Builders of small robots, moving models and school kits use hobby servos to turn joints. An ordinary servo takes a command but never says where its arm is, so a blocked or hand-moved joint goes unnoticed. They need a standard-size hobby servo that also reports its true arm angle. It must drop into existing frames, accept existing arms and come with one arm of its own.

It works in ordinary indoor air, without splashing. Users tug and bend the lead. A blocked arm must not burn the servo out while the host keeps commanding it. It is a cheap product.

The maker assembles small electromechanical goods. It has moulding, toolmaking, machining, gear cutting, sheet metal, die casting and circuit assembly in house or nearby, and buys from ordinary component catalogues.

| Item | Target or limit |
|---|---|
| Yearly volume | 100,000 |
| Torque at 6 V | 3.8 kg cm, as a short pull of at least 5 s |
| Lasting torque | at least 0.10 N m |
| Speed at 6 V | 0.18 s for 60° |
| Travel | 180° |
| Play at the arm | at most 1.5° |
| Frame window | 41.3 x 20.6 mm; a flexible lead exit may fold while passing |
| Frame screws | M3, on patterns from 48 x 10 to 49.5 x 10 mm |
| Length over the mounting | at most 62 mm |
| Depth below / height above the frame face | at most 30 / 23 mm |
| Output | standard 25-tooth servo spline, 5.9 mm |
| Supplied arm | takes 1.5 mm linkage wire at 15 mm radius or more |
| Supply | 4.8 to 6 V, at most 1 A |
| Command | 0.5 to 2.5 ms pulses every 20 ms |
| Feedback | 0 to 3.3 V, on its own pin |
| Host pins | 0.64 mm square, 2.54 mm pitch: a row of three, and one single |
| Lead | at least 250 mm |
| Mass | at most 50 g |

---

**What the arm asks for**

3.8 kg cm is 0.373 N m. At 0.18 s for 60° the output turns at 333°/s, or 55.6 rpm. A small 6 V motor runs at some 16,000 rpm, so the reduction must be near 270 to 1.

The frame window leaves about 18 mm inside 1.2 mm walls. That takes a 17 mm brushed motor, 18 mm long, with 2.2 mN m and 0.9 A at stall. With a ratio of 268, 70% gear efficiency and 5% lost in the leads, it gives 2.2 x 268 x 0.7 x 0.95 = 390 mN m. Speed is 16,000 / 268 less 7% drag, again 333°/s.

**Folding the train into 41 mm**

A worm would save stages, but sliding losses could take half the power, and the motor has only 5% torque to spare. Spur gears it is.

Three stages need 6.4 to 1 each. Even at module 0.3, a 64-tooth wheel has a 19.2 mm pitch circle and does not fit. Four stages do: 10:52, 10:52, 10:36 and 12:33.

Laid in a row, their centre distances sum to 3 x 9.3 + 11.25 = 39.2 mm before any end radius is added. So I fold the train. The first and third gears share a middle pin, and the second gear turns above the motor. Motor and output are then 20.55 mm apart. The 17.1 mm output gear and the motor fill the length, with 0.3 to 0.4 mm left at each end.

The second gear's pin needs a foot exactly where the motor pinion stands. A hood over that pinion carries the foot, and the second gear is a bell that turns around the hood.

**Teeth that grow with the load**

At stall the tooth forces are about 1.3, 6, 22 and 47 N from motor to output. Dividing by face width, module and a form factor of 0.3 gives root stresses of about 14, 37, 54 and 70 MPa, for faces of 1.0, 1.8, 3.4 and 4.5 mm and modules of 0.3, 0.3, 0.4 and 0.5. Those are single pulls; tooth life under repeated ones is not shown, and needs a running test.

- The last mesh exceeds acetal's yield of about 65 MPa, so the third and output gears are PA6 with 30% glass, which breaks near 110 MPa.
- The second gear's pinion exceeds damp nylon's 45 MPa, so that gear is acetal.
- The first gear is plain nylon, which wears well against acetal.
- The motor pinion has only 0.47 mm between bore and tooth root and is pressed on steel. It is hobbed brass.

At this volume the other four gears are moulded, each through three gates in a ring so that it fills evenly and stays round.

The 1.5 mm middle pin carries about 70 N. Held only at its foot it would bend at some 1,600 MPa. With its head in a socket of the top case this falls to about 460 MPa, which hardened steel bears. Both pins are held this way.

**Holding the output upright**

The arm's outer hole is at 17.2 mm, so stall pulls there with 390 / 17.2 = 23 N. The arm's middle is 7.2 mm above the upper bearing's middle, and the bearings are 8.9 mm apart. The upper bearing therefore takes about 41 N from the arm. The lower one takes up to 65 N when the tooth load adds.

Plain bores in the case plastic would wear and let the arm rock. I use two ball bearings, 6 x 10 x 3 and 5 x 8 x 2.5 mm, whose static ratings lie above these loads. The lower one sits inside the output gear, on a hollow boss of the deck, and so needs no height of its own.

**Reading and limiting the angle**

A magnet and Hall chip would not wear, but they cost more. A potentiometer gives the voltage directly. It sits under the deck, and its shaft rises through the hollow boss into the output gear. Ribs there grip its flats 0.03 mm tight, so gear play does not enter the reading.

Its track spans 220°. The 180° of travel uses 180 / 220 x 3.3 = 2.7 V, inside the host's range. A lug on the output gear meets stops in the top case at 95° to each side, before the track ends. At stall that contact takes 390 / 6.5 = 60 N.

**Three case pieces, four screws**

A case split lengthwise would put a parting line through every bearing and pin seat. I stack three ABS mouldings instead. The middle piece carries the deck, with motor and sensor below and gears above. The top closes the gear room and has the ears. The bottom is a tray for the board. Each opens straight up or down, with 0.5° draft on the outer walls.

Four 2 x 32 mm screws pass through the lower two pieces and reach 6.6 mm into the top, where they form their own thread. Lapped lips align the seams. The ears have 4.5 mm open seats, stretched 0.5 mm toward the case to take all the M3 patterns.

**Board, heat and lead**

The 35 x 16.8 mm board lies under the motor, whose tabs are soldered straight into it. Two dowels locate it and rests in the cover shut it in, so the joints do not carry it.

Stall draws 5.4 W. The firmware sums the motor's heat and holds a hot motor to 47% of stall current: 0.47² x 5.4 = 1.2 W, some 1.1 W of it in the motor. That still gives more than 0.12 N m. The can should stay near 80 °C, an estimate to be tested. Loaded ABS creeps near that heat; if the motor's seat gives, the current limit must come down.

On a sudden reversal at full speed the motor's own voltage adds to the supply and draws 0.9 x (1 + 0.93) = 1.7 A. The firmware must therefore raise the reversed voltage only as the motor slows, so that the two never add up to more than 6 V. That would keep the current to 0.9 x 6 / 6 = 0.9 A and make reversals a little slower, but it isn't in the design yet.

Four wires leave through a soft TPE relief, trapped in the lower seam. Three end in a flat plug and the feedback wire in a single one. Three thin wires join sensor and board, with a loop that lets the board lie aside during assembly.

**Building and opening it**

1. Press the pinion on the motor with the far shaft end supported, and glue the motor in from below.
2. Solder sensor, board and lead together on the bench, with the relief on the lead. Snap in the sensor, lay in the relief, set the board on its dowels and solder the motor tabs.
3. Lower the first gear 0.2 mm off its axis and slide it under the hood. Press in both pins.
4. Add the second gear, the output gear with its bearing, and the third gear. Grease the teeth.
5. Fit the top case with its bearing, then the cover, screws and arm. Latch the contacts in their plugs.

The inner rings slide on their seats, so once the arm and screws are out the top case lifts off and the upper gears can be changed. The motor is glued and soldered, and is not a service part.

**Check against the brief**

| Target | Verdict |
|---|---|
| 100,000 a year | suited: moulded pieces, a hobbed pinion and catalogue parts; mould cavities and assembly time to be worked out |
| 3.8 kg cm | to be tested: 0.39 against 0.373 N m by calculation, a margin that the spread between motors, or a winding 12 K warmer, can use up; at 95% of stall the lift is slow; if short, the motor must change, as more reduction costs speed |
| Pull for 5 s | to be tested; estimate 8 s from cold, with the torque falling as the winding warms |
| Lasting 0.10 N m | 0.12 N m at about 0.5 W; heat to be tested |
| 0.18 s for 60° | to be tested: just reached by calculation, unloaded and already at full speed, with no margin; the start from rest adds to it, so a faster motor must be worked out |
| 180° travel | met: stops at 95° to each side, track 220° |
| Play 1.5° | about 1° estimated at the drawn sizes: 0.5° from backlash, the rest mostly pin play; the widest output centre distance and third gear bore add some 0.3° and 0.4°, together past the limit, so these tolerances must be narrowed; to be tested |
| Window | body 40.8 x 20.1 mm in 41.3 x 20.6, met; folding of the relief to be tried |
| M3 patterns | met as drawn, but with only 0.05 mm spare at 48 mm; to be gauged on moulded pieces |
| Length over ears | met, 55.6 of 62 mm |
| Depth / height | met, 27.2 / 20.4 of 30 / 23 mm, with the arm's screw |
| Spline, host pins | met as drawn: 25 teeth on 5.9 mm; sockets for 0.64 mm pins at 2.54 mm |
| Pulses | left to the firmware; to be tested |
| Arm | met: 1.6 mm holes out to 17.2 mm |
| Supply | 0.9 A at stall, within the limit of 1 A; missed on a sudden reversal, at 1.7 A, until the firmware holds back the reversed voltage; a test must then show that peak within 1 A; slower and weaker at 4.8 V |
| Feedback | within 0 to 3.3 V, as the sensor is fed with 3.3 V; to be tested with the circuit |
| Lead | met, 300 mm or more against 250; tug and bending to be tested |
| Blocked arm | to be tested |
| Mass | met, 43 of 50 g |
| Cost | not costed |

Three weak spots remain. There is no slip clutch, so a hard knock on the arm can strip a tooth: still open, until the buyer says what knock it must stand. The case is not sealed. The nylon first gear swells in damp air, and after long storage near 80% humidity a few servos may run slightly tight: also open, until that gear gets more backlash or a plastic that swells less.

design.py (build123d, millimetres) builds the pieces and their assembly, and ends with product, the parts list, where each made piece names the folder of its shop programs. Its other words: bodies: what moves as one, the first standing still; joins: how the copies of a body hold; joints: a tree, each at 0 in the pose drawn; couples: gears, screws, belts and cables; cables: drawn only; order: each copy with the way it comes from, and how far; show: about six seconds of the product at work; stands: false if it is held, hung or bolted down; mounted: what a wall, door or bench holds; yearly: how many are made in a year; spec: the ratings, loads, sizes and flows of such a product; drives: what moves each axis; tools: tool points with their payload; tolerances: datums, sizes and fits that matter, by piece. Part 1 of 2:

FILE: design.py
"""Standard-size hobby servo with a position feedback wire: 6 V, 3.8 kg cm, 0.18 s for 60 degrees, 180 degrees of travel."""
import math
from collections import namedtuple

from build123d import *


# Case. Its three pieces share one origin, the middle of the underside.
LENGTH, WIDTH, CORNER_R = 40.8, 20.1, 0.6
WALL = 1.2
DRAFT = 0.5  # leaves a step of 0.2 at the upper seam
LOW_SEAM, HIGH_SEAM, SHOULDER, TOP = 6, 27.2, 35.6, 36
TOP_INSET, EDGE_R = 0.5, 0.2
INSIDE_R = 0.35
TURRET_D, TURRET_TOP = 19.8, 38
RINGS = [(13.8, 39.5), (11.8, 40.5)]  # diameter, top
PAD_W, PAD_END, PAD_TOP = 18.1, 14.8, 38.5
EAR_SPAN, EAR_W, EAR_T, EAR_R = 55.6, 18.7, 2.5, 1.2
SEAT_PITCH_X, SEAT_PITCH_Y, SEAT_D, SEAT_MOUTH = 50.4, 10, 4.5, 3.1
SEAT_STRETCH = 0.5  # toward the case, so that the seats take the standard servo patterns, 48 to 49.5 x 10, with M3 screws
GUSSET_W, GUSSET_H, GUSSET_NOSE = 1.3, 1.7, 0.2
LIP_INSET, LIP_T, LIP_H, LIP_PLAY, LIP_LEAD = 0.7, 0.65, 0.6, 0.1, 5  # lapped seams
SCREW_PITCH_X, SCREW_PITCH_Y, POST_R = 36, 15.3, 2.05
SCREW_D, SCREW_L, SCREW_HEAD_D, SCREW_HEAD_H = 2, 32, 3.8, 1.66
SCREW_HOLE, SCREW_WAIST, SCREW_PILOT, PILOT_TOP = 2.4, 2.2, 1.6, 34.8
NOTCH_R, NOTCH_H = 2.1, 1.8  # corner notches for the screw heads
LEAD_IN, TAPER = 0.3, 0.1  # chamfer of holes; draft of short round walls, on the radius
PRESS, SNUG, PIN_PRESS = 0.1, 0.03, 0.02  # interference over the crush ribs of a press fit and of a push fit, and of a gear pin in the deck
SLIP, RUN, CLOSE = 0.1, 0.04, 0.01  # play on a diameter: of a locating fit, of a gear on its pin, of a journal in its bearing
CRUSH_R, CRUSH_H, GEAR_RIBS, TURRET_RIBS = 0.3, 0.08, 16, 24  # crush ribs of the bearing seats
UNIT_PLAY = 0.02  # between the two parts of a bought unit
PIN_SEAT_BAND, GEAR_BORE_BAND = [-0.031, 0.031], [-0.02, 0.042]  # under and over the drawn size: seats and sockets of the gear pins; bores of the gears
SEAT_BAND, JOURNAL_BAND, AXIS_ZONE = [-0.06, 0.06], [-0.07, 0.01], 0.11  # seats of motor and bearings; journals in the bearings; position of each axis

# Gear train, 268 to 1, in silicone grease: module, teeth of pinion and wheel, their profile shifts, addendum and face of the wheel, backlash, centre distance
# At the drawn sizes, with all play taken up, each mesh keeps a contact ratio above 1.2, and the output has about 1 degree of lash
Stage = namedtuple("Stage", "module pinion wheel pinion_shift wheel_shift addendum face backlash centres")
STAGE_1 = Stage(0.3, 10, 52, 0.35, -0.48, 1, 1, 0.06, 9.3)  # the nylon wheel is shifted further in than its pinion is out, as room to swell in damp air
STAGE_2 = Stage(0.3, 10, 52, 0.35, -0.35, 1, 1.8, 0.06, STAGE_1.centres)
STAGE_3 = Stage(0.4, 10, 36, 0.45, -0.19, 1, 3.4, 0.04, STAGE_1.centres)
STAGE_4 = Stage(0.5, 12, 33, 0.3, -0.3, 0.9, 4.5, 0.05, 11.25)
PRESSURE_ANGLE = 20
PINION_ADDENDUM, ROOT_CLEARANCE = 0.95, 0.3  # modules
OUTPUT_X = -10.3
MIDDLE_X = OUTPUT_X + STAGE_4.centres
MOTOR_X = MIDDLE_X + STAGE_1.centres  # the centre distances are held to 0.055 in the moulds of deck and top case
DECK, UNIT_SEAT = 23.6, 20.9  # top of the deck; faces of motor and potentiometer
END_FLOAT, GAP, WEB = 0.25, 0.4, 1.3  # of each shaft; between faces that pass each other; of the wheels
GEAR_1_Z = DECK + GAP
GEAR_2_Z = GEAR_1_Z + STAGE_1.face + GAP
GEAR_3_Z = GEAR_2_Z + STAGE_2.face + GAP
OUTPUT_Z = GEAR_3_Z + GAP / 2
GEAR_TOP = OUTPUT_Z + STAGE_4.face + GAP + STAGE_3.face
BELL_D, BELL_BORE, COLLAR_D = 9.6, 7.2, 5.4  # hub of gear 2
RECESS_D, RECESS_HUB_D, HUB_WELL_D, HUB_SUNK = 10.6, 6.6, 4.2, 1  # top of gear 3
THRUST_D = 3.4  # boss under gear 3
PINION_Z, PINION_L, PINION_BORE, PINION_CHAMFER = 23, 2.4, 1.48, 0.1
PIN_D, MIDDLE_PIN_L, END_PIN_L, PIN_TOP, PIN_BOSS_D, PIN_BOSS_TIP_D = 1.5, 16, 10, 37.6, 3.5, 3.1
PIN_ROOM = 0.2  # over the pins
HOOD_D, HOOD_ROOF, HOOD_TOP, HOOD_BOSS_TOP = 6.5, 25.9, 27.2, 30  # over the motor pinion
HOOD_BORE, HOOD_BORE_TOP = 4.52, 4.45  # centres the motor's boss
HOOD_WINDOW_R, HOOD_BOSS_R, GEAR_1_SHIFT = 8.3, 7.85, 0.2  # room for gear 1, about the middle pin
RIB_W, DECK_RIB_ROOT, DECK_RIB_END, DECK_RIB_H = 0.9, 3.2, 1, 3.7

# Output shaft, bearings and horn
UPPER_BEARING, LOWER_BEARING = (6, 10, 3), (5, 8, 2.5)  # MR106 and MR85: bore, outside, width
RACE_T, SHIELD_SUNK, UPPER_BEARING_Z, LOWER_BEARING_Z = 0.55, 0.15, 36.7, OUTPUT_Z + LEAD_IN
TURRET_CEILING, TURRET_BORE, OUTPUT_HUB_D, GROOVE_IN_D, GROOVE_OUT_D = UPPER_BEARING_Z, 8.6, 6.8, 10, 12.4
LUG_W, LUG_R, LUG_H = 2, 7.6, 3.4
TRAVEL, STOP_ANGLE = 90, 95  # to each side
STOP_R, STOP_L, STOP_BEVEL, STOP_T = 5.4, 5, 2, 1.2
SPLINE_TEETH, SPLINE_D, SPLINE_ROOT_D, SPLINE_L = 25, 5.9, 5.4, 3.5  # standard 25T servo spline
HORN_Z, HORN_TOP, HORN_T, HORN_FLOOR = 40.7, 46.5, 2.3, 1
HORN_SPAN, HORN_TIP_R, HORN_ROOT_R, HORN_DISC_D, HORN_HUB_D = 40.2, 2.3, 5.05, 12.2, 9
HORN_HOLES, HORN_HOLE_D, HORN_FIRST, HORN_PITCH = 4, 1.6, 7.9, 3.1
HORN_WELL_D, POCKETS, POCKET_IN_D, POCKET_OUT_D, POCKET_DEPTH, POCKET_RIB = 6.2, 8, 7.5, 9.5, 1.2, 0.65
HORN_ANGLE = -5 * 360 / SPLINE_TEETH
HORN_SCREW_D, HORN_SCREW_L, HORN_SCREW_HEAD_D, HORN_SCREW_HEAD_H = 2.9, 9.5, 5.5, 2.41
HORN_SCREW_HOLE, HORN_SCREW_PILOT, HORN_PILOT_L = 3.1, 2.5, 9.1
SPLINE_TOP = HORN_Z + SPLINE_L

# Motor, potentiometer and board
MOTOR_D, MOTOR_L, MOTOR_CAP_L, CAN_T, MOTOR_SHAFT_D = 17, 18, 2, 0.4, 1.5
MOTOR_BOSS_D, MOTOR_BOSS_H, MOTOR_REAR_D, MOTOR_REAR_H = 4.5, 1.2, 5, 1
PEG_PITCH, PEG_H, TAB_PITCH, TAB = 10, 1.2, 12, (1.2, 0.3, 1.3)
PEG_HOLES = [(-PEG_PITCH / 2, 2.2), (PEG_PITCH / 2, 1.6)]  # y, diameter; the larger is on the side of the plus tab, so the motor seats one way only
CRADLE_Z, CRADLE_T, CRADLE_W = 13, 1.1, 11
POT_L, POT_W, POT_H, POT_BUSH_D, POT_BUSH_H = 11, 10, 4.4, 4.2, 1.8
POT_SHAFT_D, POT_SHAFT_L, POT_FLATS, POT_FLATS_L, POT_GRIP_PITCH = 3, 13, 2, 3.5, 1.4
POT_LUG_PITCH, POT_LUG_X, POT_LUG_DROP, POT_ANGLE = 2.5, -6.1, 1.8, 220
HOOK_OFFSET, HOOK_W, HOOK_T, HOOK_BARB, HOOK_NOSE, HOOK_WINDOW = 3.1, 3, 1.2, 0.5, 1.4, 1.2
HOOK_Z = UNIT_SEAT - POT_H - 0.15  # top of the barbs
FENCE_PITCH, FENCE_H = 7.8, 3.5
HOOK_LEAN = 0.02  # draft of the hooks, per millimetre
BOARD_L, BOARD_W, BOARD_T, BOARD_NOTCH_R, BOARD_HOLE_D = 35, 16.8, 0.8, 3.6, 5.6
LEAD_PAD_X, POT_PAD_X, PAD_PITCH, WIRE_HOLE_D, TAB_HOLE_D = -8.5, -5.8, 2, 0.8, 1.5
BOARD_Z = UNIT_SEAT - MOTOR_L - BOARD_T
STANDOFF_OFFSET, STANDOFF_Y, STANDOFF_D, STANDOFF_TIP_D, STANDOFF_RIB = 2, 6.7, 2.6, 2.2, 1.1  # two posts that locate the board
DOWEL_D, DOWEL_L, DOWEL_HOLE_D = 1.3, 1.3, 1.4  # their ends, and the holes in the board
REST_W, REST_HOLE_D, REST_RING_D, REST_PLAY = 3.6, 1.8, 8, 0.05  # rests of the board in the bottom cover
LEDGE_Z = NOTCH_H + 0.9  # top of the walls round the corner notches

# Strain relief, lead and plugs
FLANGE, SLEEVE_ROOT, SLEEVE_TIP = (8.2, 6.6), (7.8, 5.4), (7.2, 4)  # width, height
FLANGE_T, SLEEVE_L, CROWN_R, MOUTH = 1, 4.2, 9, (5.9, 2.6)
CABLE_NOTCH, NECK, INNER_FLANGE, THROAT = (6.6, 3.4), (6.8, 3.7), (8.2, 4.8), (4.7, 1)
NECK_L = LIP_INSET + LIP_T
WIRE_D, POT_WIRE_D = 1.2, 0.8
PLUG_PITCH, PLUG_L, PLUG_H, PLUG_RIM, PLUG_KEY, PLUG_GRIP_L = 2.54, 14.2, 2.6, 0.4, 0.6, 5  # for 0.64 square pins at 2.54 pitch
WINDOW_FROM, WINDOW_TO, LANCE_FROM, LANCE_W, LANCE_SLIT, LANCE_SUNK = 8.7, 10.5, 6, 1.3, 0.3, 0.15
CHANNEL, CONTACT_BOX, CONTACT_BOX_L, CONTACT_L, CONTACT_T, BARB_L, BARB_H, HEADER_PIN = 1.7, 1.6, 4.4, 11, 0.2, 1.5, 0.4, 0.64
SERVO_PLUG_AT, SERVO_PLUG_ANGLE = (-22.5, -29.4, PLUG_H / 2), -38
FEEDBACK_PLUG_AT, FEEDBACK_PLUG_ANGLE = (-17.4, -23.1, PLUG_H / 2), -23

UP = (Align.CENTER, Align.CENTER, Align.MIN)
DOWN = (Align.CENTER, Align.CENTER, Align.MAX)
SCREWS = [(x * SCREW_PITCH_X / 2, y * SCREW_PITCH_Y / 2) for x in (-1, 1) for y in (-1, 1)]
HOOKS = [(OUTPUT_X + side * HOOK_OFFSET, side) for side in (-1, 1)]
STANDOFFS = [(OUTPUT_X - side * STANDOFF_OFFSET, side * STANDOFF_Y) for side in (-1, 1)]
LEAD_PADS = [(LEAD_PAD_X, (k - 1.5) * PAD_PITCH) for k in range(4)]  # feedback, ground, supply, command
POT_PADS = [(POT_PAD_X, (k - 1) * PAD_PITCH) for k in range(3)]  # ground, wiper, 3.3 V
TAB_PADS = [(MOTOR_X, side * TAB_PITCH / 2) for side in (-1, 1)]  # plus, minus


def level(z):
    return Plane.XY.offset(z)


def polar(radius, degrees):
    return radius * math.cos(math.radians(degrees)), radius * math.sin(math.radians(degrees))


def half_section(*points):
    """A profile of (radius, z) points, to be revolved about z."""
    with BuildSketch(Plane.XZ) as section:
        with BuildLine():
            Polyline(*points, close=True)
        make_face()
    return section.sketch


def corner_cut(length, width, radius, z):
    """A rectangle whose corners are cut back round the four case screws."""
    with BuildSketch(level(z)) as outline:
        Rectangle(length, width)
        with GridLocations(SCREW_PITCH_X + WIDTH - 2 * radius, SCREW_PITCH_Y + WIDTH - 2 * radius, 2, 2):
            RectangleRounded(WIDTH, WIDTH, radius, mode=Mode.SUBTRACT)
    return outline.sketch


def room(inset, z):
    """The inside of the case between its walls and corner posts."""
    return corner_cut(LENGTH - 2 * inset, WIDTH - 2 * inset, POST_R, z)


def hollow(outline, depth):
    """A drafted room that runs up or down from its outline and is rounded at its floor."""
    with BuildPart() as space:
        extrude(outline, depth, taper=DRAFT)
        fillet(space.edges().group_by(Axis.Z)[-1 if depth > 0 else 0], INSIDE_R)
    return space.part


def circles(part, *places):
    """The round edges about z at these (radius, z)."""
    return [e for e in part.edges().filter_by(GeomType.CIRCLE) if any(math.dist((e.radius, e.arc_center.Z), place) < 0.01 for place in places)]


def lips(z):
    """The four lips that locate the next piece of the case."""
    short = 2 * (POST_R + 2 * LIP_PLAY)
    with BuildSketch(level(z)) as outline:
        with GridLocations(0, WIDTH - 2 * LIP_INSET - LIP_T, 1, 2):
            Rectangle(SCREW_PITCH_X - short, LIP_T)
        with GridLocations(LENGTH - 2 * LIP_INSET - LIP_T, 0, 2, 1):
            Rectangle(LIP_T, SCREW_PITCH_Y - short)
    return outline.sketch


def cable_notch():
    """The opening that squeezes the neck of the strain relief, half in the middle case and half in the bottom cover."""
    with BuildSketch(Plane.YZ.offset(-LENGTH / 2)) as outline:
        with Locations((0, LOW_SEAM)):
            RectangleRounded(*CABLE_NOTCH, CORNER_R)
    return outline.sketch


def gear_outline(stage, teeth, shift, addendum, dedendum, first_tooth, z):
    """Involute teeth with fully rounded roots; first_tooth is the angle of one tooth's middle."""
    module, angle, pitch = stage.module, math.radians(PRESSURE_ANGLE), 360 / teeth
    base = module * teeth / 2 * math.cos(angle)
    tip, root = module * (teeth / 2 + shift + addendum), module * (teeth / 2 + shift - dedendum)
    thickness = math.pi / 2 + 2 * shift * math.tan(angle) - stage.backlash / 2 / module

    def roll(radius):
        return math.acos(min(base / radius, 1))

    def half_tooth(radius):
        return math.degrees(thickness / teeth + math.tan(angle) - angle - math.tan(roll(radius)) + roll(radius))

    form = root  # where the root's arc runs into the flank without a corner
    for _ in range(10):
        half_gap = math.radians(pitch / 2 - half_tooth(form))
        slope = roll(form) + half_gap
        form = (root + form * math.sin(half_gap) * (1 - math.sin(slope)) / math.cos(slope)) / math.cos(half_gap)
    radii = [form + (tip - form) * k / 4 for k in range(5)]
    edges = []
    for middle in (first_tooth + k * pitch for k in range(teeth)):
        rising = [Vector(*polar(r, middle - half_tooth(r)), z) for r in radii]
        falling = [Vector(*polar(r, middle + half_tooth(r)), z) for r in reversed(radii)]
        edges += [Edge.make_spline(rising), Edge.make_three_point_arc(rising[-1], (*polar(tip, middle), z), falling[0]), Edge.make_spline(falling),
                  Edge.make_three_point_arc(falling[-1], (*polar(root, middle + pitch / 2), z), (*polar(form, middle + pitch - half_tooth(form)), z))]
    return Face(Wire(edges))


def pinion_outline(stage, toward, z=0):
    """The pinion of a stage, with a tooth toward its wheel."""
    return gear_outline(stage, stage.pinion, stage.pinion_shift, PINION_ADDENDUM, stage.addendum + ROOT_CLEARANCE, toward, z)


def wheel_outline(stage, toward, z=0):
    """The wheel of a stage, with a gap toward its pinion."""
    return gear_outline(stage, stage.wheel, stage.wheel_shift, stage.addendum, PINION_ADDENDUM + ROOT_CLEARANCE, toward + 180 / stage.wheel, z)


def spline_outline(play, z):
    """The 25T spline; play is on the diameter."""
    pitch = 360 / SPLINE_TEETH
    corners = [(SPLINE_ROOT_D, -0.4), (SPLINE_D, -0.1), (SPLINE_D, 0.1), (SPLINE_ROOT_D, 0.4)]
    with BuildSketch(level(z)) as outline:
        Polygon(*[polar((d + play) / 2, (k + part) * pitch) for k in range(SPLINE_TEETH) for d, part in corners], align=None)
    return outline.sketch


def flats_outline(play, z):
    """The potentiometer's shaft across its two flats."""
    with BuildSketch(level(z)) as outline:
        Circle((POT_SHAFT_D + play) / 2)
        Rectangle(2 * POT_SHAFT_D, POT_FLATS + play, mode=Mode.INTERSECT)
    return outline.sketch


def ribbed(d, ribs, z=0):
    """A seat that clears a bearing of diameter d, but for the crush ribs that grip it."""
    crest = (d - PRESS) / 2
    with BuildSketch(level(z)) as outline:
        Circle(crest + CRUSH_H)
        with PolarLocations(crest + CRUSH_R, ribs, 180 / ribs):
            Circle(CRUSH_R, mode=Mode.SUBTRACT)
    return outline.sketch


def funnel(d, upward):
    """The lead-in of a hole of diameter d that runs up or down from z = 0."""
    wide, narrow = d / 2 + LEAD_IN, d / 2 - LEAD_IN
    return Solid.make_cone(wide, narrow, 2 * LEAD_IN, Plane.XY if upward else Plane.XY.reverse())


def make_ears():
    """Both mounting ears as one plate, each with two open screw seats."""
    with BuildPart() as ears:
        with BuildSketch(level(HIGH_SEAM)):
            RectangleRounded(EAR_SPAN, EAR_W, EAR_R)
        extrude(amount=EAR_T, taper=2 * DRAFT)
        with BuildSketch(level(HIGH_SEAM)):
            with GridLocations(SEAT_PITCH_X - SEAT_STRETCH, SEAT_PITCH_Y, 2, 2):
                SlotCenterToCenter(SEAT_STRETCH, SEAT_D)
            with GridLocations(EAR_SPAN, SEAT_PITCH_Y, 2, 2):
                Rectangle(SEAT_D, SEAT_MOUTH)
        extrude(amount=EAR_T, mode=Mode.SUBTRACT)
        chamfer(ears.edges().group_by(Axis.Z)[-1], EDGE_R / 2)
        with BuildSketch(Plane.XZ):
            foot, nose, wall = HIGH_SEAM + EAR_T - 1, EAR_SPAN / 2 - GUSSET_NOSE, LENGTH / 2 - EDGE_R
            Polygon((wall, foot), (nose, foot), (nose, HIGH_SEAM + EAR_T + GUSSET_NOSE), (wall, HIGH_SEAM + EAR_T + GUSSET_H), align=None)
            mirror(about=Plane.YZ)
        extrude(amount=GUSSET_W / 2, both=True)
    return ears.part


def make_turret():
    """The round turret with its two rings, about the output's axis."""
    lean = math.tan(math.radians(2 * DRAFT))
    points, foot = [(0, SHOULDER)], SHOULDER
    for d, top in [(TURRET_D, TURRET_TOP), *RINGS]:
        points += [(d / 2, foot), (d / 2 - lean * (top - foot), top)]
        foot = top
    with BuildPart() as turret:
        with BuildSketch(Plane.XZ) as section:
            Polygon(*points, (0, foot), align=None)
            fillet([v for v in section.vertices() if any(math.dist((v.X, v.Y), p) < 1e-6 for p in points[2::2])], EDGE_R)
        revolve(axis=Axis.Z)
    return turret.part


def make_pad():
    """The flat pad over the upper gears; it ends on the turret's circle."""
    with BuildPart() as pad:
        with BuildSketch(level(TOP)):
            with Locations(((OUTPUT_X + PAD_END) / 2, 0)):
                RectangleRounded(PAD_END - OUTPUT_X, PAD_W, CORNER_R)
        extrude(amount=PAD_TOP - TOP, taper=2 * DRAFT)
        fillet(pad.edges().group_by(Axis.Z)[-1], EDGE_R)
        with Locations((OUTPUT_X, 0, TURRET_TOP)):
            Cylinder(TURRET_D / 2 - 2 * EDGE_R, PAD_TOP - TURRET_TOP, align=UP, mode=Mode.SUBTRACT)
    return pad.part


def make_stops():
    """Two hollow buttresses on the side walls, which the lug of the output gear meets."""
    with BuildPart() as stops:
        with BuildSketch(level(TURRET_CEILING)):
            with Locations(Location((OUTPUT_X, 0), 90 - STOP_ANGLE) * Location((LUG_W / 2, STOP_R))):
                Polygon((0, 0), (STOP_L - STOP_BEVEL, 0), (STOP_L, STOP_BEVEL), (STOP_L, WIDTH), (0, WIDTH), align=None)
            offset(amount=-STOP_T, mode=Mode.SUBTRACT)
            Rectangle(LENGTH, PAD_W - EDGE_R, mode=Mode.INTERSECT)
        extrude(amount=OUTPUT_Z + STAGE_4.face + GAP - TURRET_CEILING, taper=2 * DRAFT)
        mirror(about=Plane.XZ)
    return stops.part


def make_top_case():
    ears, turret, pad, stops = make_ears(), make_turret(), make_pad(), make_stops()
    ceiling, seat_top = TOP - WALL, UPPER_BEARING_Z + UPPER_BEARING[2]
    gear_room = hollow(room(WALL, HIGH_SEAM + LIP_H), ceiling - HIGH_SEAM - LIP_H)
    with BuildPart() as case:
        with BuildSketch(level(HIGH_SEAM)):
            RectangleRounded(LENGTH, WIDTH, CORNER_R)
        extrude(amount=SHOULDER - HIGH_SEAM, taper=DRAFT)
        fillet(case.edges().group_by(Axis.Z)[-1], EDGE_R)
        with BuildSketch(level(SHOULDER)):
            RectangleRounded(LENGTH - 2 * TOP_INSET, WIDTH - 2 * TOP_INSET, CORNER_R / 2)
        extrude(amount=TOP - SHOULDER, taper=10 * DRAFT)
        add([ears, pad])
        with Locations((OUTPUT_X, 0)):
            add(turret)
        # Rebate and gear room
        extrude(room(LIP_INSET - LIP_PLAY, HIGH_SEAM), LIP_H + 2 * LIP_PLAY, mode=Mode.SUBTRACT)
        add(gear_room, mode=Mode.SUBTRACT)
        with BuildSketch(level(ceiling)):
            with Locations((OUTPUT_X, 0)):
                Circle(TURRET_D / 2 - WALL - EDGE_R)
            with Locations(((OUTPUT_X + PAD_END - WALL) / 2, 0)):
                RectangleRounded(PAD_END - WALL - OUTPUT_X, PAD_W - 2 * WALL, CORNER_R)
        extrude(amount=TURRET_CEILING - ceiling, taper=2 * DRAFT, mode=Mode.SUBTRACT)
        with BuildSketch(level(TURRET_CEILING)):
            with Locations(((MIDDLE_X + PAD_END - WALL) / 2, 0)):
                RectangleRounded(PAD_END - WALL - MIDDLE_X - EDGE_R, PAD_W - 2 * WALL - EDGE_R, CORNER_R)
        extrude(amount=PAD_TOP - WALL - TURRET_CEILING, mode=Mode.SUBTRACT)
        add(stops)
        # Blind sockets that take the heads of the two gear pins without play
        for x, mouth in (MIDDLE_X, GEAR_TOP - HUB_SUNK + END_FLOAT), (MOTOR_X, GEAR_TOP + END_FLOAT):
            with Locations((x, 0, mouth)):
                Cone(PIN_BOSS_TIP_D / 2, PIN_BOSS_D / 2 + LEAD_IN, PIN_TOP - mouth, align=UP)
                Cylinder(PIN_D / 2, PIN_TOP + PIN_ROOM - mouth, align=UP, mode=Mode.SUBTRACT)
                add(funnel(PIN_D - SLIP, True), mode=Mode.SUBTRACT)
        # Seat of the upper bearing, which is pressed up to the turret's lip
        extrude(Pos(OUTPUT_X, 0) * ribbed(UPPER_BEARING[1], TURRET_RIBS, TURRET_CEILING), seat_top - TURRET_CEILING, mode=Mode.SUBTRACT)
        with Locations((OUTPUT_X, 0, TURRET_CEILING)):
            Cylinder(TURRET_BORE / 2, RINGS[-1][1] - TURRET_CEILING, align=UP, mode=Mode.SUBTRACT)
            add(funnel(UPPER_BEARING[1], True), mode=Mode.SUBTRACT)
        # Pilot holes of the case screws
        with Locations(*[(x, y, HIGH_SEAM) for x, y in SCREWS]):
            Cone(SCREW_PILOT / 2, SCREW_PILOT / 2 - TAPER, PILOT_TOP - HIGH_SEAM, align=UP, mode=Mode.SUBTRACT)
            add(funnel(SCREW_PILOT, True), mode=Mode.SUBTRACT)
    return case.part


def make_hood():
    """The hood over the motor pinion, open toward gear 1, with the boss for the foot of the end pin."""
    with BuildPart() as hood:
        with BuildSketch(level(DECK)):
            with Locations((MOTOR_X, 0)):
                Circle(HOOD_D / 2)
            with Locations((MIDDLE_X + HOOD_WINDOW_R, 0)):
                Rectangle(HOOD_D, 2 * HOOD_D, align=(Align.MAX, Align.CENTER), mode=Mode.SUBTRACT)
        extrude(amount=HOOD_TOP - DECK, taper=2 * DRAFT)
        with BuildSketch(level(HOOD_ROOF)):
            with Locations((MOTOR_X, 0)):
                Circle(PIN_BOSS_D / 2)
            with Locations((MIDDLE_X + HOOD_BOSS_R, 0)):
                Rectangle(HOOD_D, HOOD_D, align=(Align.MAX, Align.CENTER), mode=Mode.SUBTRACT)
        extrude(amount=HOOD_BOSS_TOP - HOOD_ROOF, taper=2 * DRAFT)
    return hood.part


def hook_patch(hook, inner, outer, rise):
    """A level section of a hook or of its window, from inner to outer beside the potentiometer and rise above the barb."""
    x, side = hook
    with BuildSketch(level(HOOK_Z + rise)) as patch:
        with Locations((x, side * (POT_W / 2 + LIP_PLAY + (inner + outer) / 2))):
            Rectangle(HOOK_W + 2 * HOOK_LEAN * rise, outer - inner)
    return patch.sketch


def make_hook(hook):
    """An arm whose barb snaps under the potentiometer."""
    rise = DECK - WALL - HOOK_Z
    with BuildPart() as arm:
        loft([hook_patch(hook, 0, HOOK_T, 0), hook_patch(hook, HOOK_LEAN * rise, HOOK_T + HOOK_LEAN * rise, rise)])
        loft([hook_patch(hook, -HOOK_BARB, HOOK_T, 0), hook_patch(hook, EDGE_R, HOOK_T - HOOK_LEAN * HOOK_NOSE, -HOOK_NOSE)])
    return arm.part


def make_hook_window(hook):
    """The way through the deck by which the mould forms a barb."""
    rise = DECK - HOOK_Z
    with BuildPart() as window:
        loft([hook_patch(hook, -HOOK_WINDOW, 0, 0), hook_patch(hook, -HOOK_WINDOW - HOOK_LEAN * rise, HOOK_LEAN * rise, rise)])
    return window.part


def make_fences():
    """Four ribs under the deck whose round noses press on the potentiometer, so that it cannot turn."""
    nose = (POT_L - PRESS) / 2
    with BuildPart() as fences:
        with BuildSketch(level(DECK - WALL)):
            for start, end in ((WALL - LENGTH) / 2, OUTPUT_X - nose), (OUTPUT_X + nose, MOTOR_X - (MOTOR_D - RIB_W) / 2):
                with Locations(*[((start + end) / 2, side * FENCE_PITCH / 2) for side in (-1, 1)]):
                    SlotOverall(end - start, RIB_W)
        extrude(amount=-FENCE_H, taper=DRAFT)
        chamfer(fences.edges().group_by(Axis.Z)[0], EDGE_R)
    return fences.part


def make_spigot():
    """The top of the deck's boss, on which the lower bearing slides without shake."""
    bore, _, width = LOWER_BEARING
    with BuildPart() as spigot:
        Cylinder((bore - CLOSE) / 2, width, align=UP)
        chamfer(spigot.edges().group_by(Axis.Z)[-1], LEAD_IN)
    return spigot.part


def make_standoffs():
    """Two posts from the deck down to the board, each tied to its side wall by a rib and ending in a pointed dowel."""
    under, board = DECK - WALL, BOARD_Z + BOARD_T
    with BuildPart() as posts:
        with BuildSketch(level(under)):
            for x, y in STANDOFFS:
                with Locations(Location((x, y), math.copysign(90, y))):
                    Rectangle((WIDTH - WALL) / 2 - STANDOFF_Y, STANDOFF_RIB, align=(Align.MIN, Align.CENTER))
        extrude(amount=LOW_SEAM + 2 * LIP_H - under, taper=DRAFT)
        with Locations(*[(x, y, board) for x, y in STANDOFFS]):
            Cone(STANDOFF_TIP_D / 2, STANDOFF_D / 2, under - board, align=UP)
            Cylinder(DOWEL_D / 2, DOWEL_L, align=DOWN)
        chamfer(posts.edges().group_by(Axis.Z)[0], LEAD_IN)
    return posts.part


def make_middle_case():
    hood, fences, spigot, standoffs = make_hood(), make_fences(), make_spigot(), make_standoffs()
    hooks, windows = [make_hook(hook) for hook in HOOKS], [make_hook_window(hook) for hook in HOOKS]
    under, waist = DECK - WALL, (LOW_SEAM + HIGH_SEAM) / 2
    motor_room, gear_well = hollow(room(WALL, LOW_SEAM + LIP_H), under - LOW_SEAM - LIP_H), hollow(room(LIP_INSET + LIP_T, HIGH_SEAM), DECK - HIGH_SEAM)
    boss_top, collar_r, reach = LOWER_BEARING_Z + LOWER_BEARING[2], (LOWER_BEARING[0] - SLIP) / 2 + RACE_T, WIDTH / 2 - WALL
    with BuildPart() as case:
        with BuildSketch(level(LOW_SEAM)):
            RectangleRounded(LENGTH, WIDTH, CORNER_R)
        extrude(amount=HIGH_SEAM - LOW_SEAM, taper=DRAFT)
        # Rebate, motor room, gear well and lips
        extrude(room(LIP_INSET - LIP_PLAY, LOW_SEAM), LIP_H + 2 * LIP_PLAY, mode=Mode.SUBTRACT)
        add([motor_room, gear_well], mode=Mode.SUBTRACT)
        extrude(lips(HIGH_SEAM), LIP_H, taper=LIP_LEAD)
        extrude(cable_notch(), NECK_L, mode=Mode.SUBTRACT)
        # On the deck: the boss of the lower bearing, tied to three walls by ribs, the thrust boss of gear 1 and the hood
        with BuildSketch(level(DECK)) as ribs:
            with Locations((OUTPUT_X, 0)):
                Circle(collar_r)
                with PolarLocations(0, 3, 90, 270):
                    Polygon((0, -DECK_RIB_ROOT / 2), (reach, -DECK_RIB_END / 2), (reach, DECK_RIB_END / 2), (0, DECK_RIB_ROOT / 2), align=None)
            fillet([v for v in ribs.vertices() if math.dist((v.X, v.Y), (OUTPUT_X, 0)) < reach / 2 and abs(v.Y) > 1], WALL)
        extrude(amount=DECK_RIB_H, taper=DRAFT)
        with Locations((OUTPUT_X, 0, DECK)):
            Cone(collar_r - TAPER / 2, collar_r - 1.5 * TAPER, LOWER_BEARING_Z - DECK, align=UP)
        with Locations((OUTPUT_X, 0, LOWER_BEARING_Z)):
            add(spigot)
        with Locations((MIDDLE_X, 0, DECK)):
            Cylinder(PIN_BOSS_D / 2, GEAR_1_Z - DECK, align=UP)
        add(hood)
        # Under the deck: seats of motor and potentiometer, tied by a rib
        with BuildSketch(level(under)):
            Rectangle(LENGTH - 2 * WALL, RIB_W)
            with Locations((OUTPUT_X, 0), (MOTOR_X, 0)):
                Circle(MOTOR_BOSS_D / 2 + WALL)
            with Locations((MIDDLE_X, 0), *[(MOTOR_X, y) for y, _ in PEG_HOLES]):
                Circle(PIN_BOSS_D / 2)
        extrude(amount=UNIT_SEAT - under, taper=2 * DRAFT)
        for y, hole in PEG_HOLES:
            with Locations((MOTOR_X, y, UNIT_SEAT)):
                Cone((hole - SLIP) / 2 - TAPER, (hole - SLIP) / 2, PEG_H, align=DOWN)
        # Cradle of the motor
        with BuildSketch(level(under)):
            with Locations((MOTOR_X, 0)):
                Circle(MOTOR_D / 2 + SLIP + CRADLE_T)
                Circle(MOTOR_D / 2 + SLIP, mode=Mode.SUBTRACT)
                Rectangle(MOTOR_D, CRADLE_W, align=(Align.MAX, Align.CENTER), mode=Mode.INTERSECT)
        extrude(amount=CRADLE_Z - under, taper=1.5 * DRAFT)
        # Fences and hooks of the potentiometer and posts of the board
        add([fences, *hooks, standoffs])
        add(windows, mode=Mode.SUBTRACT)
        # Bores for the potentiometer and the motor, and press seats of the two pins
        with Locations((OUTPUT_X, 0, UNIT_SEAT)):
            Cylinder((POT_BUSH_D + SLIP) / 2, POT_BUSH_H + END_FLOAT, align=UP, mode=Mode.SUBTRACT)
            Cone(POT_SHAFT_D / 2 + 2.5 * TAPER, POT_SHAFT_D / 2 + 1.5 * TAPER, boss_top - UNIT_SEAT, align=UP, mode=Mode.SUBTRACT)
            add(funnel(POT_BUSH_D + SLIP, True), mode=Mode.SUBTRACT)
        with Locations((MOTOR_X, 0, UNIT_SEAT)):
            Cone(HOOD_BORE / 2, HOOD_BORE_TOP / 2, HOOD_ROOF - UNIT_SEAT, align=UP, mode=Mode.SUBTRACT)
            add(funnel(HOOD_BORE, True), mode=Mode.SUBTRACT)
        for x, mouth, pin_l in (MIDDLE_X, GEAR_1_Z, MIDDLE_PIN_L), (MOTOR_X, HOOD_BOSS_TOP, END_PIN_L):
            with Locations((x, 0, mouth)):
                Cylinder((PIN_D - PIN_PRESS) / 2, mouth - PIN_TOP + pin_l, align=DOWN, mode=Mode.SUBTRACT)
                add(funnel(PIN_D - SLIP, False), mode=Mode.SUBTRACT)
        # Screw holes, each from two core pins that meet half way
        with Locations(*[(x, y, waist) for x, y in SCREWS]):
            Cone(SCREW_WAIST / 2, SCREW_HOLE / 2, HIGH_SEAM - waist, align=UP, mode=Mode.SUBTRACT)
            Cone(SCREW_HOLE / 2, SCREW_WAIST / 2, waist - LOW_SEAM, align=DOWN, mode=Mode.SUBTRACT)
    return case.part


def make_bottom_cover():
    inset = LIP_INSET + LIP_T
    sump = hollow(corner_cut(LENGTH - 2 * (inset + LIP_PLAY), WIDTH - 2 * (inset + LIP_PLAY), NOTCH_R + WALL, LEDGE_Z), WALL - LEDGE_Z)
    with BuildPart() as cover:
        with BuildSketch(level(LOW_SEAM)):
            RectangleRounded(LENGTH, WIDTH, CORNER_R)
        extrude(amount=-LOW_SEAM, taper=DRAFT)
        fillet(cover.edges().group_by(Axis.Z)[0], 2 * EDGE_R)
        # Corner notches for the screw heads
        with BuildSketch():
            with GridLocations(SCREW_PITCH_X + WIDTH - 2 * NOTCH_R, SCREW_PITCH_Y + WIDTH - 2 * NOTCH_R, 2, 2):
                RectangleRounded(WIDTH, WIDTH, NOTCH_R)
        extrude(amount=NOTCH_H, mode=Mode.SUBTRACT)
        # Tray
        extrude(room(inset, LOW_SEAM), LEDGE_Z - LOW_SEAM, taper=DRAFT, mode=Mode.SUBTRACT)
        add(sump, mode=Mode.SUBTRACT)
        # Rests that shut the board in against the two posts and the motor
        with BuildSketch(level(WALL)):
            for x, y in STANDOFFS:
                with Locations((x, y + math.copysign(WALL / 2, y))):
                    RectangleRounded(REST_W, REST_W + WALL, CORNER_R)
            with Locations(*STANDOFFS):
                Circle(REST_HOLE_D / 2, mode=Mode.SUBTRACT)
            with Locations((MOTOR_X, 0)):
                Circle(REST_RING_D / 2)
                Circle(REST_RING_D / 2 - RIB_W, mode=Mode.SUBTRACT)
        extrude(amount=BOARD_Z - REST_PLAY - WALL)
        extrude(lips(LOW_SEAM), LIP_H, taper=LIP_LEAD)
        extrude(cable_notch(), NECK_L + EDGE_R, mode=Mode.SUBTRACT)
        with Locations(*[(x, y, NOTCH_H) for x, y in SCREWS]):
            Cone(SCREW_WAIST / 2, SCREW_HOLE / 2, LOW_SEAM - NOTCH_H, align=UP, mode=Mode.SUBTRACT)
    return cover.part


def make_motor_pinion():
    with BuildPart() as pinion:
        extrude(pinion_outline(STAGE_1, 0), PINION_L)
        Cylinder(PINION_BORE / 2, PINION_L, align=UP, mode=Mode.SUBTRACT)
        Cone(PINION_BORE / 2 + PINION_CHAMFER, PINION_BORE / 2 - PINION_CHAMFER, 2 * PINION_CHAMFER, align=UP, mode=Mode.SUBTRACT)
    return pinion.part


def make_gear_1():
    """Wheel of stage 1 under the pinion of stage 2."""
    face, height = STAGE_1.face, GEAR_3_Z - GEAR_1_Z
    with BuildPart() as gear:
        extrude(wheel_outline(STAGE_1, 0), face)
        extrude(pinion_outline(STAGE_2, 0, face), height - face)
        Cylinder((PIN_D + RUN) / 2, height, align=UP, mode=Mode.SUBTRACT)
        add(funnel(PIN_D + RUN, True), mode=Mode.SUBTRACT)
        chamfer(circles(gear, ((PIN_D + RUN) / 2, height)), EDGE_R)
    return gear.part


def make_gear_2():
    """Wheel of stage 2 on a bell that covers the hood, under the pinion of stage 3."""
    face, height = STAGE_2.face, GEAR_TOP - GEAR_2_Z
    inside, collar = HOOD_BOSS_TOP - GEAR_2_Z, height - STAGE_3.face - GAP
    with BuildPart() as gear:
        extrude(wheel_outline(STAGE_2, 180), face)
        with Locations((0, 0, face)):
            Cone(BELL_D / 2, BELL_D / 2 - TAPER, inside + WEB - face, align=UP)
        fillet(gear.edges().group_by(Axis.Z)[-1], CORNER_R)
        with Locations((0, 0, inside + WEB)):
            Cylinder(COLLAR_D / 2, collar - inside - WEB, align=UP)
        extrude(pinion_outline(STAGE_3, 180, collar), height - collar)
        Cone(BELL_BORE / 2, BELL_BORE / 2 - TAPER, inside, align=UP, mode=Mode.SUBTRACT)
        fillet(circles(gear, (BELL_D / 2, face), (BELL_BORE / 2 - TAPER, inside)), INSIDE_R)
        Cylinder((PIN_D + RUN) / 2, height, align=UP, mode=Mode.SUBTRACT)
        with Locations((0, 0, inside)):
            add(funnel(PIN_D + RUN, True), mode=Mode.SUBTRACT)
    return gear.part


def make_gear_3():
    """Wheel of stage 3 over the pinion of stage 4."""
    face, height = STAGE_3.face, GEAR_TOP - GEAR_3_Z
    foot, floor = OUTPUT_Z - GEAR_3_Z, height - face + WEB
    with BuildPart() as gear:
        Cylinder(THRUST_D / 2, foot, align=UP)
        extrude(pinion_outline(STAGE_4, 180, foot), height - face - foot)
        extrude(wheel_outline(STAGE_3, 0, height - face), face)
        revolve(half_section((RECESS_HUB_D / 2, height), (RECESS_HUB_D / 2 + TAPER, floor), (RECESS_D / 2 - TAPER, floor), (RECESS_D / 2, height)), Axis.Z, mode=Mode.SUBTRACT)
        fillet(circles(gear, (RECESS_HUB_D / 2 + TAPER, floor), (RECESS_D / 2 - TAPER, floor)), INSIDE_R)
        with Locations((0, 0, height)):
            Cylinder(HUB_WELL_D / 2, HUB_SUNK, align=DOWN, mode=Mode.SUBTRACT)
        Cylinder((PIN_D + RUN) / 2, height, align=UP, mode=Mode.SUBTRACT)
        add(funnel(PIN_D + RUN, True), mode=Mode.SUBTRACT)
    return gear.part


def make_output_gear():
    """Wheel of stage 4 with the stop lug, the shaft and its spline."""
    face, shoulder, top = STAGE_4.face, UPPER_BEARING_Z - END_FLOAT - OUTPUT_Z, SPLINE_TOP - OUTPUT_Z
    spline_foot, seat_r = top - SPLINE_L - END_FLOAT, LOWER_BEARING[1] / 2
    seat = LOWER_BEARING_Z + LOWER_BEARING[2] - OUTPUT_Z
    web = seat + LEAD_IN
    with BuildPart() as gear:
        extrude(wheel_outline(STAGE_4, 0), face)
        with Locations((0, 0, face)):
            Cone(OUTPUT_HUB_D / 2 + TAPER, OUTPUT_HUB_D / 2, shoulder - face, align=UP)
        fillet(circles(gear, (OUTPUT_HUB_D / 2 + TAPER, face)), INSIDE_R)
        with Locations((0, 0, face)):
            Box(LUG_R, LUG_W, LUG_H, align=(Align.MAX, Align.CENTER, Align.MIN))
        # Journal, which slides in the upper bearing without shake, and the spline
        revolve(half_section((0, shoulder), ((UPPER_BEARING[0] - CLOSE) / 2, shoulder), ((UPPER_BEARING[0] - CLOSE) / 2, spline_foot - LEAD_IN),
                             (SPLINE_D / 2 + TAPER / 10, spline_foot), (0, spline_foot)), Axis.Z)
        extrude(spline_outline(0, spline_foot), top - spline_foot)
        revolve(half_section((SPLINE_ROOT_D / 2 - TAPER, top), (SPLINE_D / 2 + TAPER, top - 1.5 * LEAD_IN), (SPLINE_D / 2 + TAPER, top)), Axis.Z, mode=Mode.SUBTRACT)
        # Underside: seat of the lower bearing, and a groove that keeps the walls even
        extrude(ribbed(LOWER_BEARING[1], GEAR_RIBS), seat, mode=Mode.SUBTRACT)
        Cylinder(seat_r - RACE_T, web, align=UP, mode=Mode.SUBTRACT)
        add(funnel(LOWER_BEARING[1], True), mode=Mode.SUBTRACT)
        revolve(half_section((GROOVE_IN_D / 2, 0), (GROOVE_IN_D / 2 + TAPER, web), (GROOVE_OUT_D / 2 - TAPER, web), (GROOVE_OUT_D / 2, 0)), Axis.Z, mode=Mode.SUBTRACT)
        fillet(circles(gear, (GROOVE_IN_D / 2 + TAPER, web), (GROOVE_OUT_D / 2 - TAPER, web)), INSIDE_R)
        # Socket for the potentiometer's shaft: two crush ribs on each flat leave it no backlash, and a funnel leads it in
        with BuildSketch(level(web)):
            add(flats_outline(SLIP, 0))
            with GridLocations(POT_GRIP_PITCH, POT_FLATS - SNUG + 2 * CRUSH_R, 2, 2):
                Circle(CRUSH_R, mode=Mode.SUBTRACT)
        extrude(amount=UNIT_SEAT + POT_SHAFT_L + LEAD_IN - OUTPUT_Z - web, mode=Mode.SUBTRACT)
        loft([flats_outline(3 * LEAD_IN, web), flats_outline(-LEAD_IN, web + 2 * LEAD_IN)], ruled=True, mode=Mode.SUBTRACT)
        with Locations((0, 0, top)):
            Cone(HORN_SCREW_PILOT / 2 - TAPER, HORN_SCREW_PILOT / 2, HORN_PILOT_L, align=DOWN, mode=Mode.SUBTRACT)
            add(funnel(HORN_SCREW_PILOT, False), mode=Mode.SUBTRACT)
    return gear.part


def make_horn():
    height, tip_x = HORN_TOP - HORN_Z, HORN_SPAN / 2 - HORN_TIP_R
    flank = math.degrees(math.acos((HORN_ROOT_R - HORN_TIP_R) / tip_x))
    (root_x, root_y), (end_x, end_y) = polar(HORN_ROOT_R, flank), polar(HORN_TIP_R, flank)
    with BuildPart() as horn:
        with BuildSketch(level(height - HORN_T)):
            Polygon((root_x, -root_y), (tip_x + end_x, -end_y), (tip_x + end_x, end_y), (root_x, root_y), align=None)
            with Locations((tip_x, 0)):
                Circle(HORN_TIP_R)
            mirror(about=Plane.YZ)
            Circle(HORN_DISC_D / 2)
        extrude(amount=HORN_T)
        fillet(horn.edges().group_by(Axis.Z)[-1], EDGE_R)
        Cone(HORN_HUB_D / 2 - TAPER, HORN_HUB_D / 2, height - HORN_T, align=UP)
        fillet(circles(horn, (HORN_HUB_D / 2, height - HORN_T)), CORNER_R)
        chamfer(circles(horn, (HORN_HUB_D / 2 - TAPER, 0)), LEAD_IN)  # clears the turret
        with Locations(*[(side * (HORN_FIRST + k * HORN_PITCH), 0) for side in (-1, 1) for k in range(HORN_HOLES)]):
            Cylinder(HORN_HOLE_D / 2, height, align=UP, mode=Mode.SUBTRACT)
        # Ring of pockets round the well of the screw
        with BuildSketch(level(height)):
            Circle(POCKET_OUT_D / 2)
            Circle(POCKET_IN_D / 2, mode=Mode.SUBTRACT)
            with PolarLocations(POCKET_IN_D / 2, POCKETS):
                Rectangle(POCKET_OUT_D / 2, POCKET_RIB, mode=Mode.SUBTRACT)
        extrude(amount=-POCKET_DEPTH, mode=Mode.SUBTRACT)
        with Locations((0, 0, SPLINE_L + HORN_FLOOR)):
            Cylinder(HORN_WELL_D / 2, height, align=UP, mode=Mode.SUBTRACT)
        # Splined socket; it narrows toward its floor, so that the screw draws it tight
        loft([spline_outline(SLIP, 0), spline_outline(-PRESS / 2, SPLINE_L)], ruled=True, mode=Mode.SUBTRACT)
        add(funnel(SPLINE_D - LEAD_IN, True), mode=Mode.SUBTRACT)
        Cylinder(HORN_SCREW_HOLE / 2, height, align=UP, mode=Mode.SUBTRACT)
    return horn.part


def barrel(size, x):
    """A section of the strain relief: flat sides, crowned top and bottom."""
    width, height = size
    with BuildSketch(Plane.YZ.offset(x)) as section:
        Rectangle(width, 2 * height)
        for side in (-1, 1):
            with Locations((0, side * (CROWN_R - height / 2))):
                Circle(CROWN_R, mode=Mode.INTERSECT)
        fillet(section.vertices(), CORNER_R)
    return section.sketch


def slot(size, x):
    with BuildSketch(Plane.YZ.offset(x)) as section:
        SlotOverall(*size)
    return section.sketch


def make_relief_bore():
    """The way of the four wires: a throat that grips them, and a flared mouth."""
    with BuildPart() as bore:
        loft([slot(MOUTH, -SLEEVE_L), slot(THROAT, -FLANGE_T)])
        extrude(slot(THROAT, -FLANGE_T), NECK_L + 2 * FLANGE_T)
    return bore.part


def make_strain_relief():
    """About the lead's axis; the origin is on the outer face of the case."""
    bore = make_relief_bore()
    with BuildPart() as relief:
        extrude(barrel(FLANGE, 0), -FLANGE_T)
        loft([barrel(SLEEVE_TIP, -SLEEVE_L), barrel(SLEEVE_ROOT, -FLANGE_T)])
        with BuildSketch(Plane.YZ):  # neck
            RectangleRounded(*NECK, CORNER_R)
        extrude(amount=NECK_L)
        with BuildSketch(Plane.YZ.offset(NECK_L)):  # inner flange
            RectangleRounded(*INNER_FLANGE, CORNER_R)
        extrude(amount=FLANGE_T)
        add(bore, mode=Mode.SUBTRACT)
    return relief.part


def make_board():
    """The bare board."""
    with BuildPart() as board:
        extrude(corner_cut(BOARD_L, BOARD_W, BOARD_NOTCH_R, 0), BOARD_T)
        for places, d in ([(MOTOR_X, 0)], BOARD_HOLE_D), (TAB_PADS, TAB_HOLE_D), (LEAD_PADS + POT_PADS, WIRE_HOLE_D), (STANDOFFS, DOWEL_HOLE_D):
            with Locations(*places):
                Cylinder(d / 2, BOARD_T, align=UP, mode=Mode.SUBTRACT)
    return board.part


# Bought parts

def make_motor():
    """Its face is z = 0."""
    with BuildPart() as motor:
        Cylinder(MOTOR_D / 2, MOTOR_L - MOTOR_CAP_L, align=DOWN)
        fillet(motor.edges().group_by(Axis.Z)[-1], CORNER_R)
        Cylinder(MOTOR_D / 2 - CAN_T, MOTOR_L, align=DOWN)
        Cylinder(MOTOR_REAR_D / 2, MOTOR_L + MOTOR_REAR_H, align=DOWN)
        Cylinder(MOTOR_BOSS_D / 2, MOTOR_BOSS_H, align=UP)
        with Locations((0, TAB_PITCH / 2, -MOTOR_L), (0, -TAB_PITCH / 2, -MOTOR_L)):
            Box(*TAB, align=DOWN)
        for y, hole in PEG_HOLES:
            with Locations((0, y)):
                Cylinder(hole / 2, PEG_H + LEAD_IN, align=DOWN, mode=Mode.SUBTRACT)
        with Locations((0, 0, -MOTOR_L - MOTOR_REAR_H)):
            Cylinder(MOTOR_SHAFT_D / 2 + UNIT_PLAY, MOTOR_REAR_H + MOTOR_L + MOTOR_BOSS_H, align=UP, mode=Mode.SUBTRACT)
    return motor.part


def make_motor_shaft():
    """Its far end lies open in the rear bearing."""
    with BuildPart() as shaft:
        with Locations((0, 0, -MOTOR_L - MOTOR_REAR_H)):
            Cylinder(MOTOR_SHAFT_D / 2, MOTOR_REAR_H + MOTOR_L + PINION_Z + PINION_L - UNIT_SEAT, align=UP)
        chamfer(shaft.edges().group_by(Axis.Z)[-1], EDGE_R)
    return shaft.part


def make_potentiometer():
    """Its face is z = 0."""
    with BuildPart() as pot:
        with BuildSketch():
            RectangleRounded(POT_L, POT_W, CORNER_R)
        extrude(amount=-POT_H)
        Cylinder(POT_BUSH_D / 2, POT_BUSH_H, align=UP)
        with Locations(*[(POT_LUG_X, k * POT_LUG_PITCH, -POT_H / 2) for k in (-1, 0, 1)]):
            Box(TAB[1], TAB[0], POT_H / 2 + POT_LUG_DROP, align=DOWN)
            Box(POT_L / 4, TAB[0], TAB[1], align=(Align.MIN, Align.CENTER, Align.MAX))
        with Locations((0, 0, -POT_H / 2)):
            Cylinder(POT_SHAFT_D / 2 + UNIT_PLAY, POT_H, align=UP, mode=Mode.SUBTRACT)
    return pot.part

def make_potentiometer_shaft():
    with BuildPart() as shaft:
        with Locations((0, 0, -POT_H / 2)):
            Cylinder(POT_SHAFT_D / 2, POT_H / 2 + POT_SHAFT_L - POT_FLATS_L, align=UP)
        extrude(flats_outline(0, POT_SHAFT_L - POT_FLATS_L), POT_FLATS_L)
        chamfer(shaft.edges().group_by(Axis.Z)[-1], LEAD_IN)
    return shaft.part


def make_pin(length):
    with BuildPart() as pin:
        Cylinder(PIN_D / 2, length, align=UP)
        chamfer(pin.edges().filter_by(GeomType.CIRCLE), 0.1 * PIN_D)
    return pin.part


def make_inner_ring(size):
    bore, _, width = size
    with BuildPart() as ring:
        Cylinder(bore / 2 + RACE_T, width, align=UP)
        Cylinder(bore / 2, width, align=UP, mode=Mode.SUBTRACT)
    return ring.part


def make_outer_ring(size):
    """With its shields, which lie below the faces."""
    bore, outside, width = size
    inner, race, outer, sunk = bore / 2 + RACE_T + UNIT_PLAY, outside / 2 - RACE_T, outside / 2, SHIELD_SUNK
    with BuildPart() as ring:
        revolve(half_section((inner, sunk), (race, sunk), (race, 0), (outer, 0), (outer, width), (race, width), (race, width - sunk), (inner, width - sunk)), Axis.Z)
    return ring.part


def make_screw(d, length, head_d, head_h):
    """A thread-forming pan-head screw with a cross recess."""
    with BuildPart() as screw:
        with BuildSketch(Plane.XZ):
            with BuildLine():
                Polyline((head_d / 2, 0.45 * head_h), (head_d / 2, 0), (d / 2, 0), (d / 2, 0.8 * d - length), (0.1 * d, -length), (0, -length), (0, head_h), (0.2 * head_d, head_h))
                TangentArc((0.2 * head_d, head_h), (head_d / 2, 0.45 * head_h), tangent=(1, 0))
            make_face()
        revolve(axis=Axis.Z)
        for plane in Plane.XZ, Plane.YZ:
            with BuildSketch(plane):
                Polygon((-0.27 * head_d, head_h), (-0.08 * head_d, 0.3 * head_h), (0.08 * head_d, 0.3 * head_h), (0.27 * head_d, head_h), align=None)
            extrude(amount=0.06 * head_d, both=True, mode=Mode.SUBTRACT)
    return screw.part


def ways(count):
    return [(k - (count - 1) / 2) * PLUG_PITCH for k in range(count)]


def make_plug(count):
    """A crimp housing; the wires enter at x = 0, and a lance behind each window holds the contact."""
    width, along = count * PLUG_PITCH + (PLUG_RIM if count > 1 else 0), (Align.MIN, Align.CENTER, Align.CENTER)
    on_top = (Align.MIN, Align.CENTER, Align.MIN)
    with BuildPart() as plug:
        Box(PLUG_L, width, PLUG_H, align=along)
        if count > 1:  # two bevels key the plug
            with Locations(*[Location((PLUG_GRIP_L, side * width / 2, -PLUG_H / 2), (45, 0, 0)) for side in (-1, 1)]):
                Box(PLUG_L, PLUG_KEY * math.sqrt(2), PLUG_KEY * math.sqrt(2), align=along, mode=Mode.SUBTRACT)
        with Locations((PLUG_GRIP_L, 0, PLUG_H / 2 - LANCE_SUNK)):
            Box(WINDOW_TO - PLUG_GRIP_L, width, PLUG_H, align=on_top, mode=Mode.SUBTRACT)
        for y in ways(count):
            with Locations((0, y)):
                Box(WINDOW_FROM + CONTACT_BOX_L, CHANNEL, CHANNEL, align=along, mode=Mode.SUBTRACT)
                Box(PLUG_L, 1.5 * HEADER_PIN, 1.5 * HEADER_PIN, align=along, mode=Mode.SUBTRACT)
            with Locations((WINDOW_FROM, y)):
                Box(WINDOW_TO - WINDOW_FROM, CHANNEL, PLUG_H, align=on_top, mode=Mode.SUBTRACT)
            with Locations(*[(LANCE_FROM, y + side * (LANCE_W + LANCE_SLIT) / 2) for side in (-1, 1)]):
                Box(WINDOW_FROM - LANCE_FROM, LANCE_SLIT, PLUG_H, align=on_top, mode=Mode.SUBTRACT)
            with BuildSketch(Plane.XZ.offset(-y)):  # barb of the lance
                Polygon((WINDOW_FROM - BARB_L, CHANNEL / 2), (WINDOW_FROM, CHANNEL / 2 - BARB_H), (WINDOW_FROM, CHANNEL / 2), align=None)
            extrude(amount=LANCE_W / 2, both=True)
    return plug.part


def make_contact():
    """A crimp socket, placed like its housing: box in front, crimp barrel behind."""
    along, tail = (Align.MIN, Align.CENTER, Align.CENTER), WINDOW_FROM + CONTACT_BOX_L - CONTACT_L
    with BuildPart() as contact:
        with Locations((WINDOW_FROM, 0)):
            Box(CONTACT_BOX_L, CONTACT_BOX, CONTACT_BOX, align=along)
            Box(CONTACT_BOX_L, HEADER_PIN, HEADER_PIN, align=along, mode=Mode.SUBTRACT)
        with Locations((tail, 0, -CONTACT_BOX / 2)):
            Box(WINDOW_FROM - tail, WIRE_D, CONTACT_T, align=(Align.MIN, Align.CENTER, Align.MIN))
        with BuildSketch(Plane.YZ.offset(tail)):
            RectangleRounded(CONTACT_BOX, CONTACT_BOX, CORNER_R)
            Circle(WIRE_D / 2, mode=Mode.SUBTRACT)
        extrude(amount=CONTACT_BOX_L / 2)
    return contact.part


# Rows of the flat three-wire lead: x, y, z of the red wire, and the angle by which black is turned up from the inner side
FLAT_LEAD = [
    (-26, -0.7, 5.8, 35), (-27.4, -4.3, 6.1, 70), (-25.5, -8.6, 6.4, 105), (-21.3, -11.1, 6.1, 100), (-15.5, -12.9, 5.6, 85), (-8.6, -14.3, 4.6, 90),
    (-1, -15, 3.8, 90), (7.4, -15, 3.2, 90), (16.5, -13.9, 3, 90), (20.6, -11.5, 2.8, 90), (22.3, -7, 3, 90), (21.7, 0.1, 3, 85),
    (21.9, 7.3, 3.1, 90), (20.7, 10.5, 2.9, 90), (18.5, 12.2, 2.7, 90), (0.5, 11.1, 3, 90), (-16, 12.2, 2.6, 100), (-20.7, 10.8, 2.2, 80),
    (-23.1, 6.5, 1.6, 55), (-24.8, 0, 0.9, 15), (-24.4, -7.7, 0.6, 0), (-20.9, -13.1, 0.6, 0), (-16.2, -16.7, 0.6, 0), (-10.1, -19, 0.6, 0),
    (-2.8, -19.8, 0.9, 15), (6.1, -19.3, 1.4, 40), (13.6, -17.4, 1.8, 70), (20, -14, 1.9, 90), (23.4, -8.6, 1.9, 90), (23.6, 0, 1.9, 90),
    (23.2, 7.4, 1.9, 90), (21.6, 11.7, 2, 90), (17.2, 14, 2.1, 90), (0.1, 13.3, 1.9, 85), (-9, 15.9, 1.9, 80), (-15.6, 15.7, 1.9, 70),
    (-24.5, 10, 1.8, 60), (-29.2, 5.6, 1.8, 60), (-32.5, 1.2, 1.8, 60), (-34.5, -3.8, 1.8, 60), (-34.9, -9.5, 1.8, 65), (-34, -15.9, 1.8, 80),
    (-31.5, -21.6, 1.7, 110), (-27.4, -25.7, 1.4, 160),
]
GREEN_LEAD = [
    (-25.7, -3, 5.2), (-26.8, -5.4, 3.9), (-25.8, -8.6, 2.8), (-22.5, -11.4, 2.8), (-18.7, -13.4, 3.8), (-13.3, -16.5, 3.6), (-7, -18.2, 3.6),
    (-0.6, -18.7, 3.7), (6.8, -18.3, 4.1), (13.3, -16.7, 4.4), (18.9, -13.9, 5), (22, -9.4, 5.4), (22.7, 0, 5.4), (22.4, 6.9, 5.6),
    (20.8, 10.4, 5.3), (17.2, 12.4, 5.4), (0, 11.3, 5.5), (-16, 11.9, 5.2), (-21.3, 10.4, 4.9), (-24.6, 6.8, 5), (-27.2, 2.1, 5.8),
    (-28.6, -3.1, 6), (-28.1, -7.7, 5.1), (-25.9, -11.3, 4), (-23.2, -14.1, 4), (-19, -16.8, 4.2), (-13.3, -19.3, 4.4), (-6.3, -20.5, 4.6),
    (2.4, -20, 5), (10.9, -18.5, 5.4), (17.9, -15.4, 6), (21.8, -11.4, 6.4), (23.5, -6, 6.5), (23.9, 0, 5.9), (23.5, 7.4, 5.4),
    (21.7, 11.5, 5), (17, 13.6, 4.9), (0, 13.5, 4.6), (-9, 15.8, 4.8), (-17, 16.8, 4.9), (-23.7, 13.9, 4.6), (-29.1, 9.6, 4.4),
    (-32.5, 6, 4.4), (-34.1, 2.3, 4.4), (-33.9, -2.5, 4.3), (-31.9, -7.7, 3.4), (-28.6, -12.8, 2), (-24.1, -18, 1.4), (-20.6, -21.2, 1.3),
]
LEAD_BEND_R, POT_BEND_R, POT_LOOP_LOW, POT_LOOP_HIGH = 3.7, 2.5, 8.3, 15.3


def headings(points):
    """The direction of a smooth line at each of its inner points."""
    steps = [Vector(b) - Vector(a) for a, b in zip(points, points[1:])]
    return [(a.normalized() * b.length + b.normalized() * a.length).normalized() for a, b in zip(steps, steps[1:])]
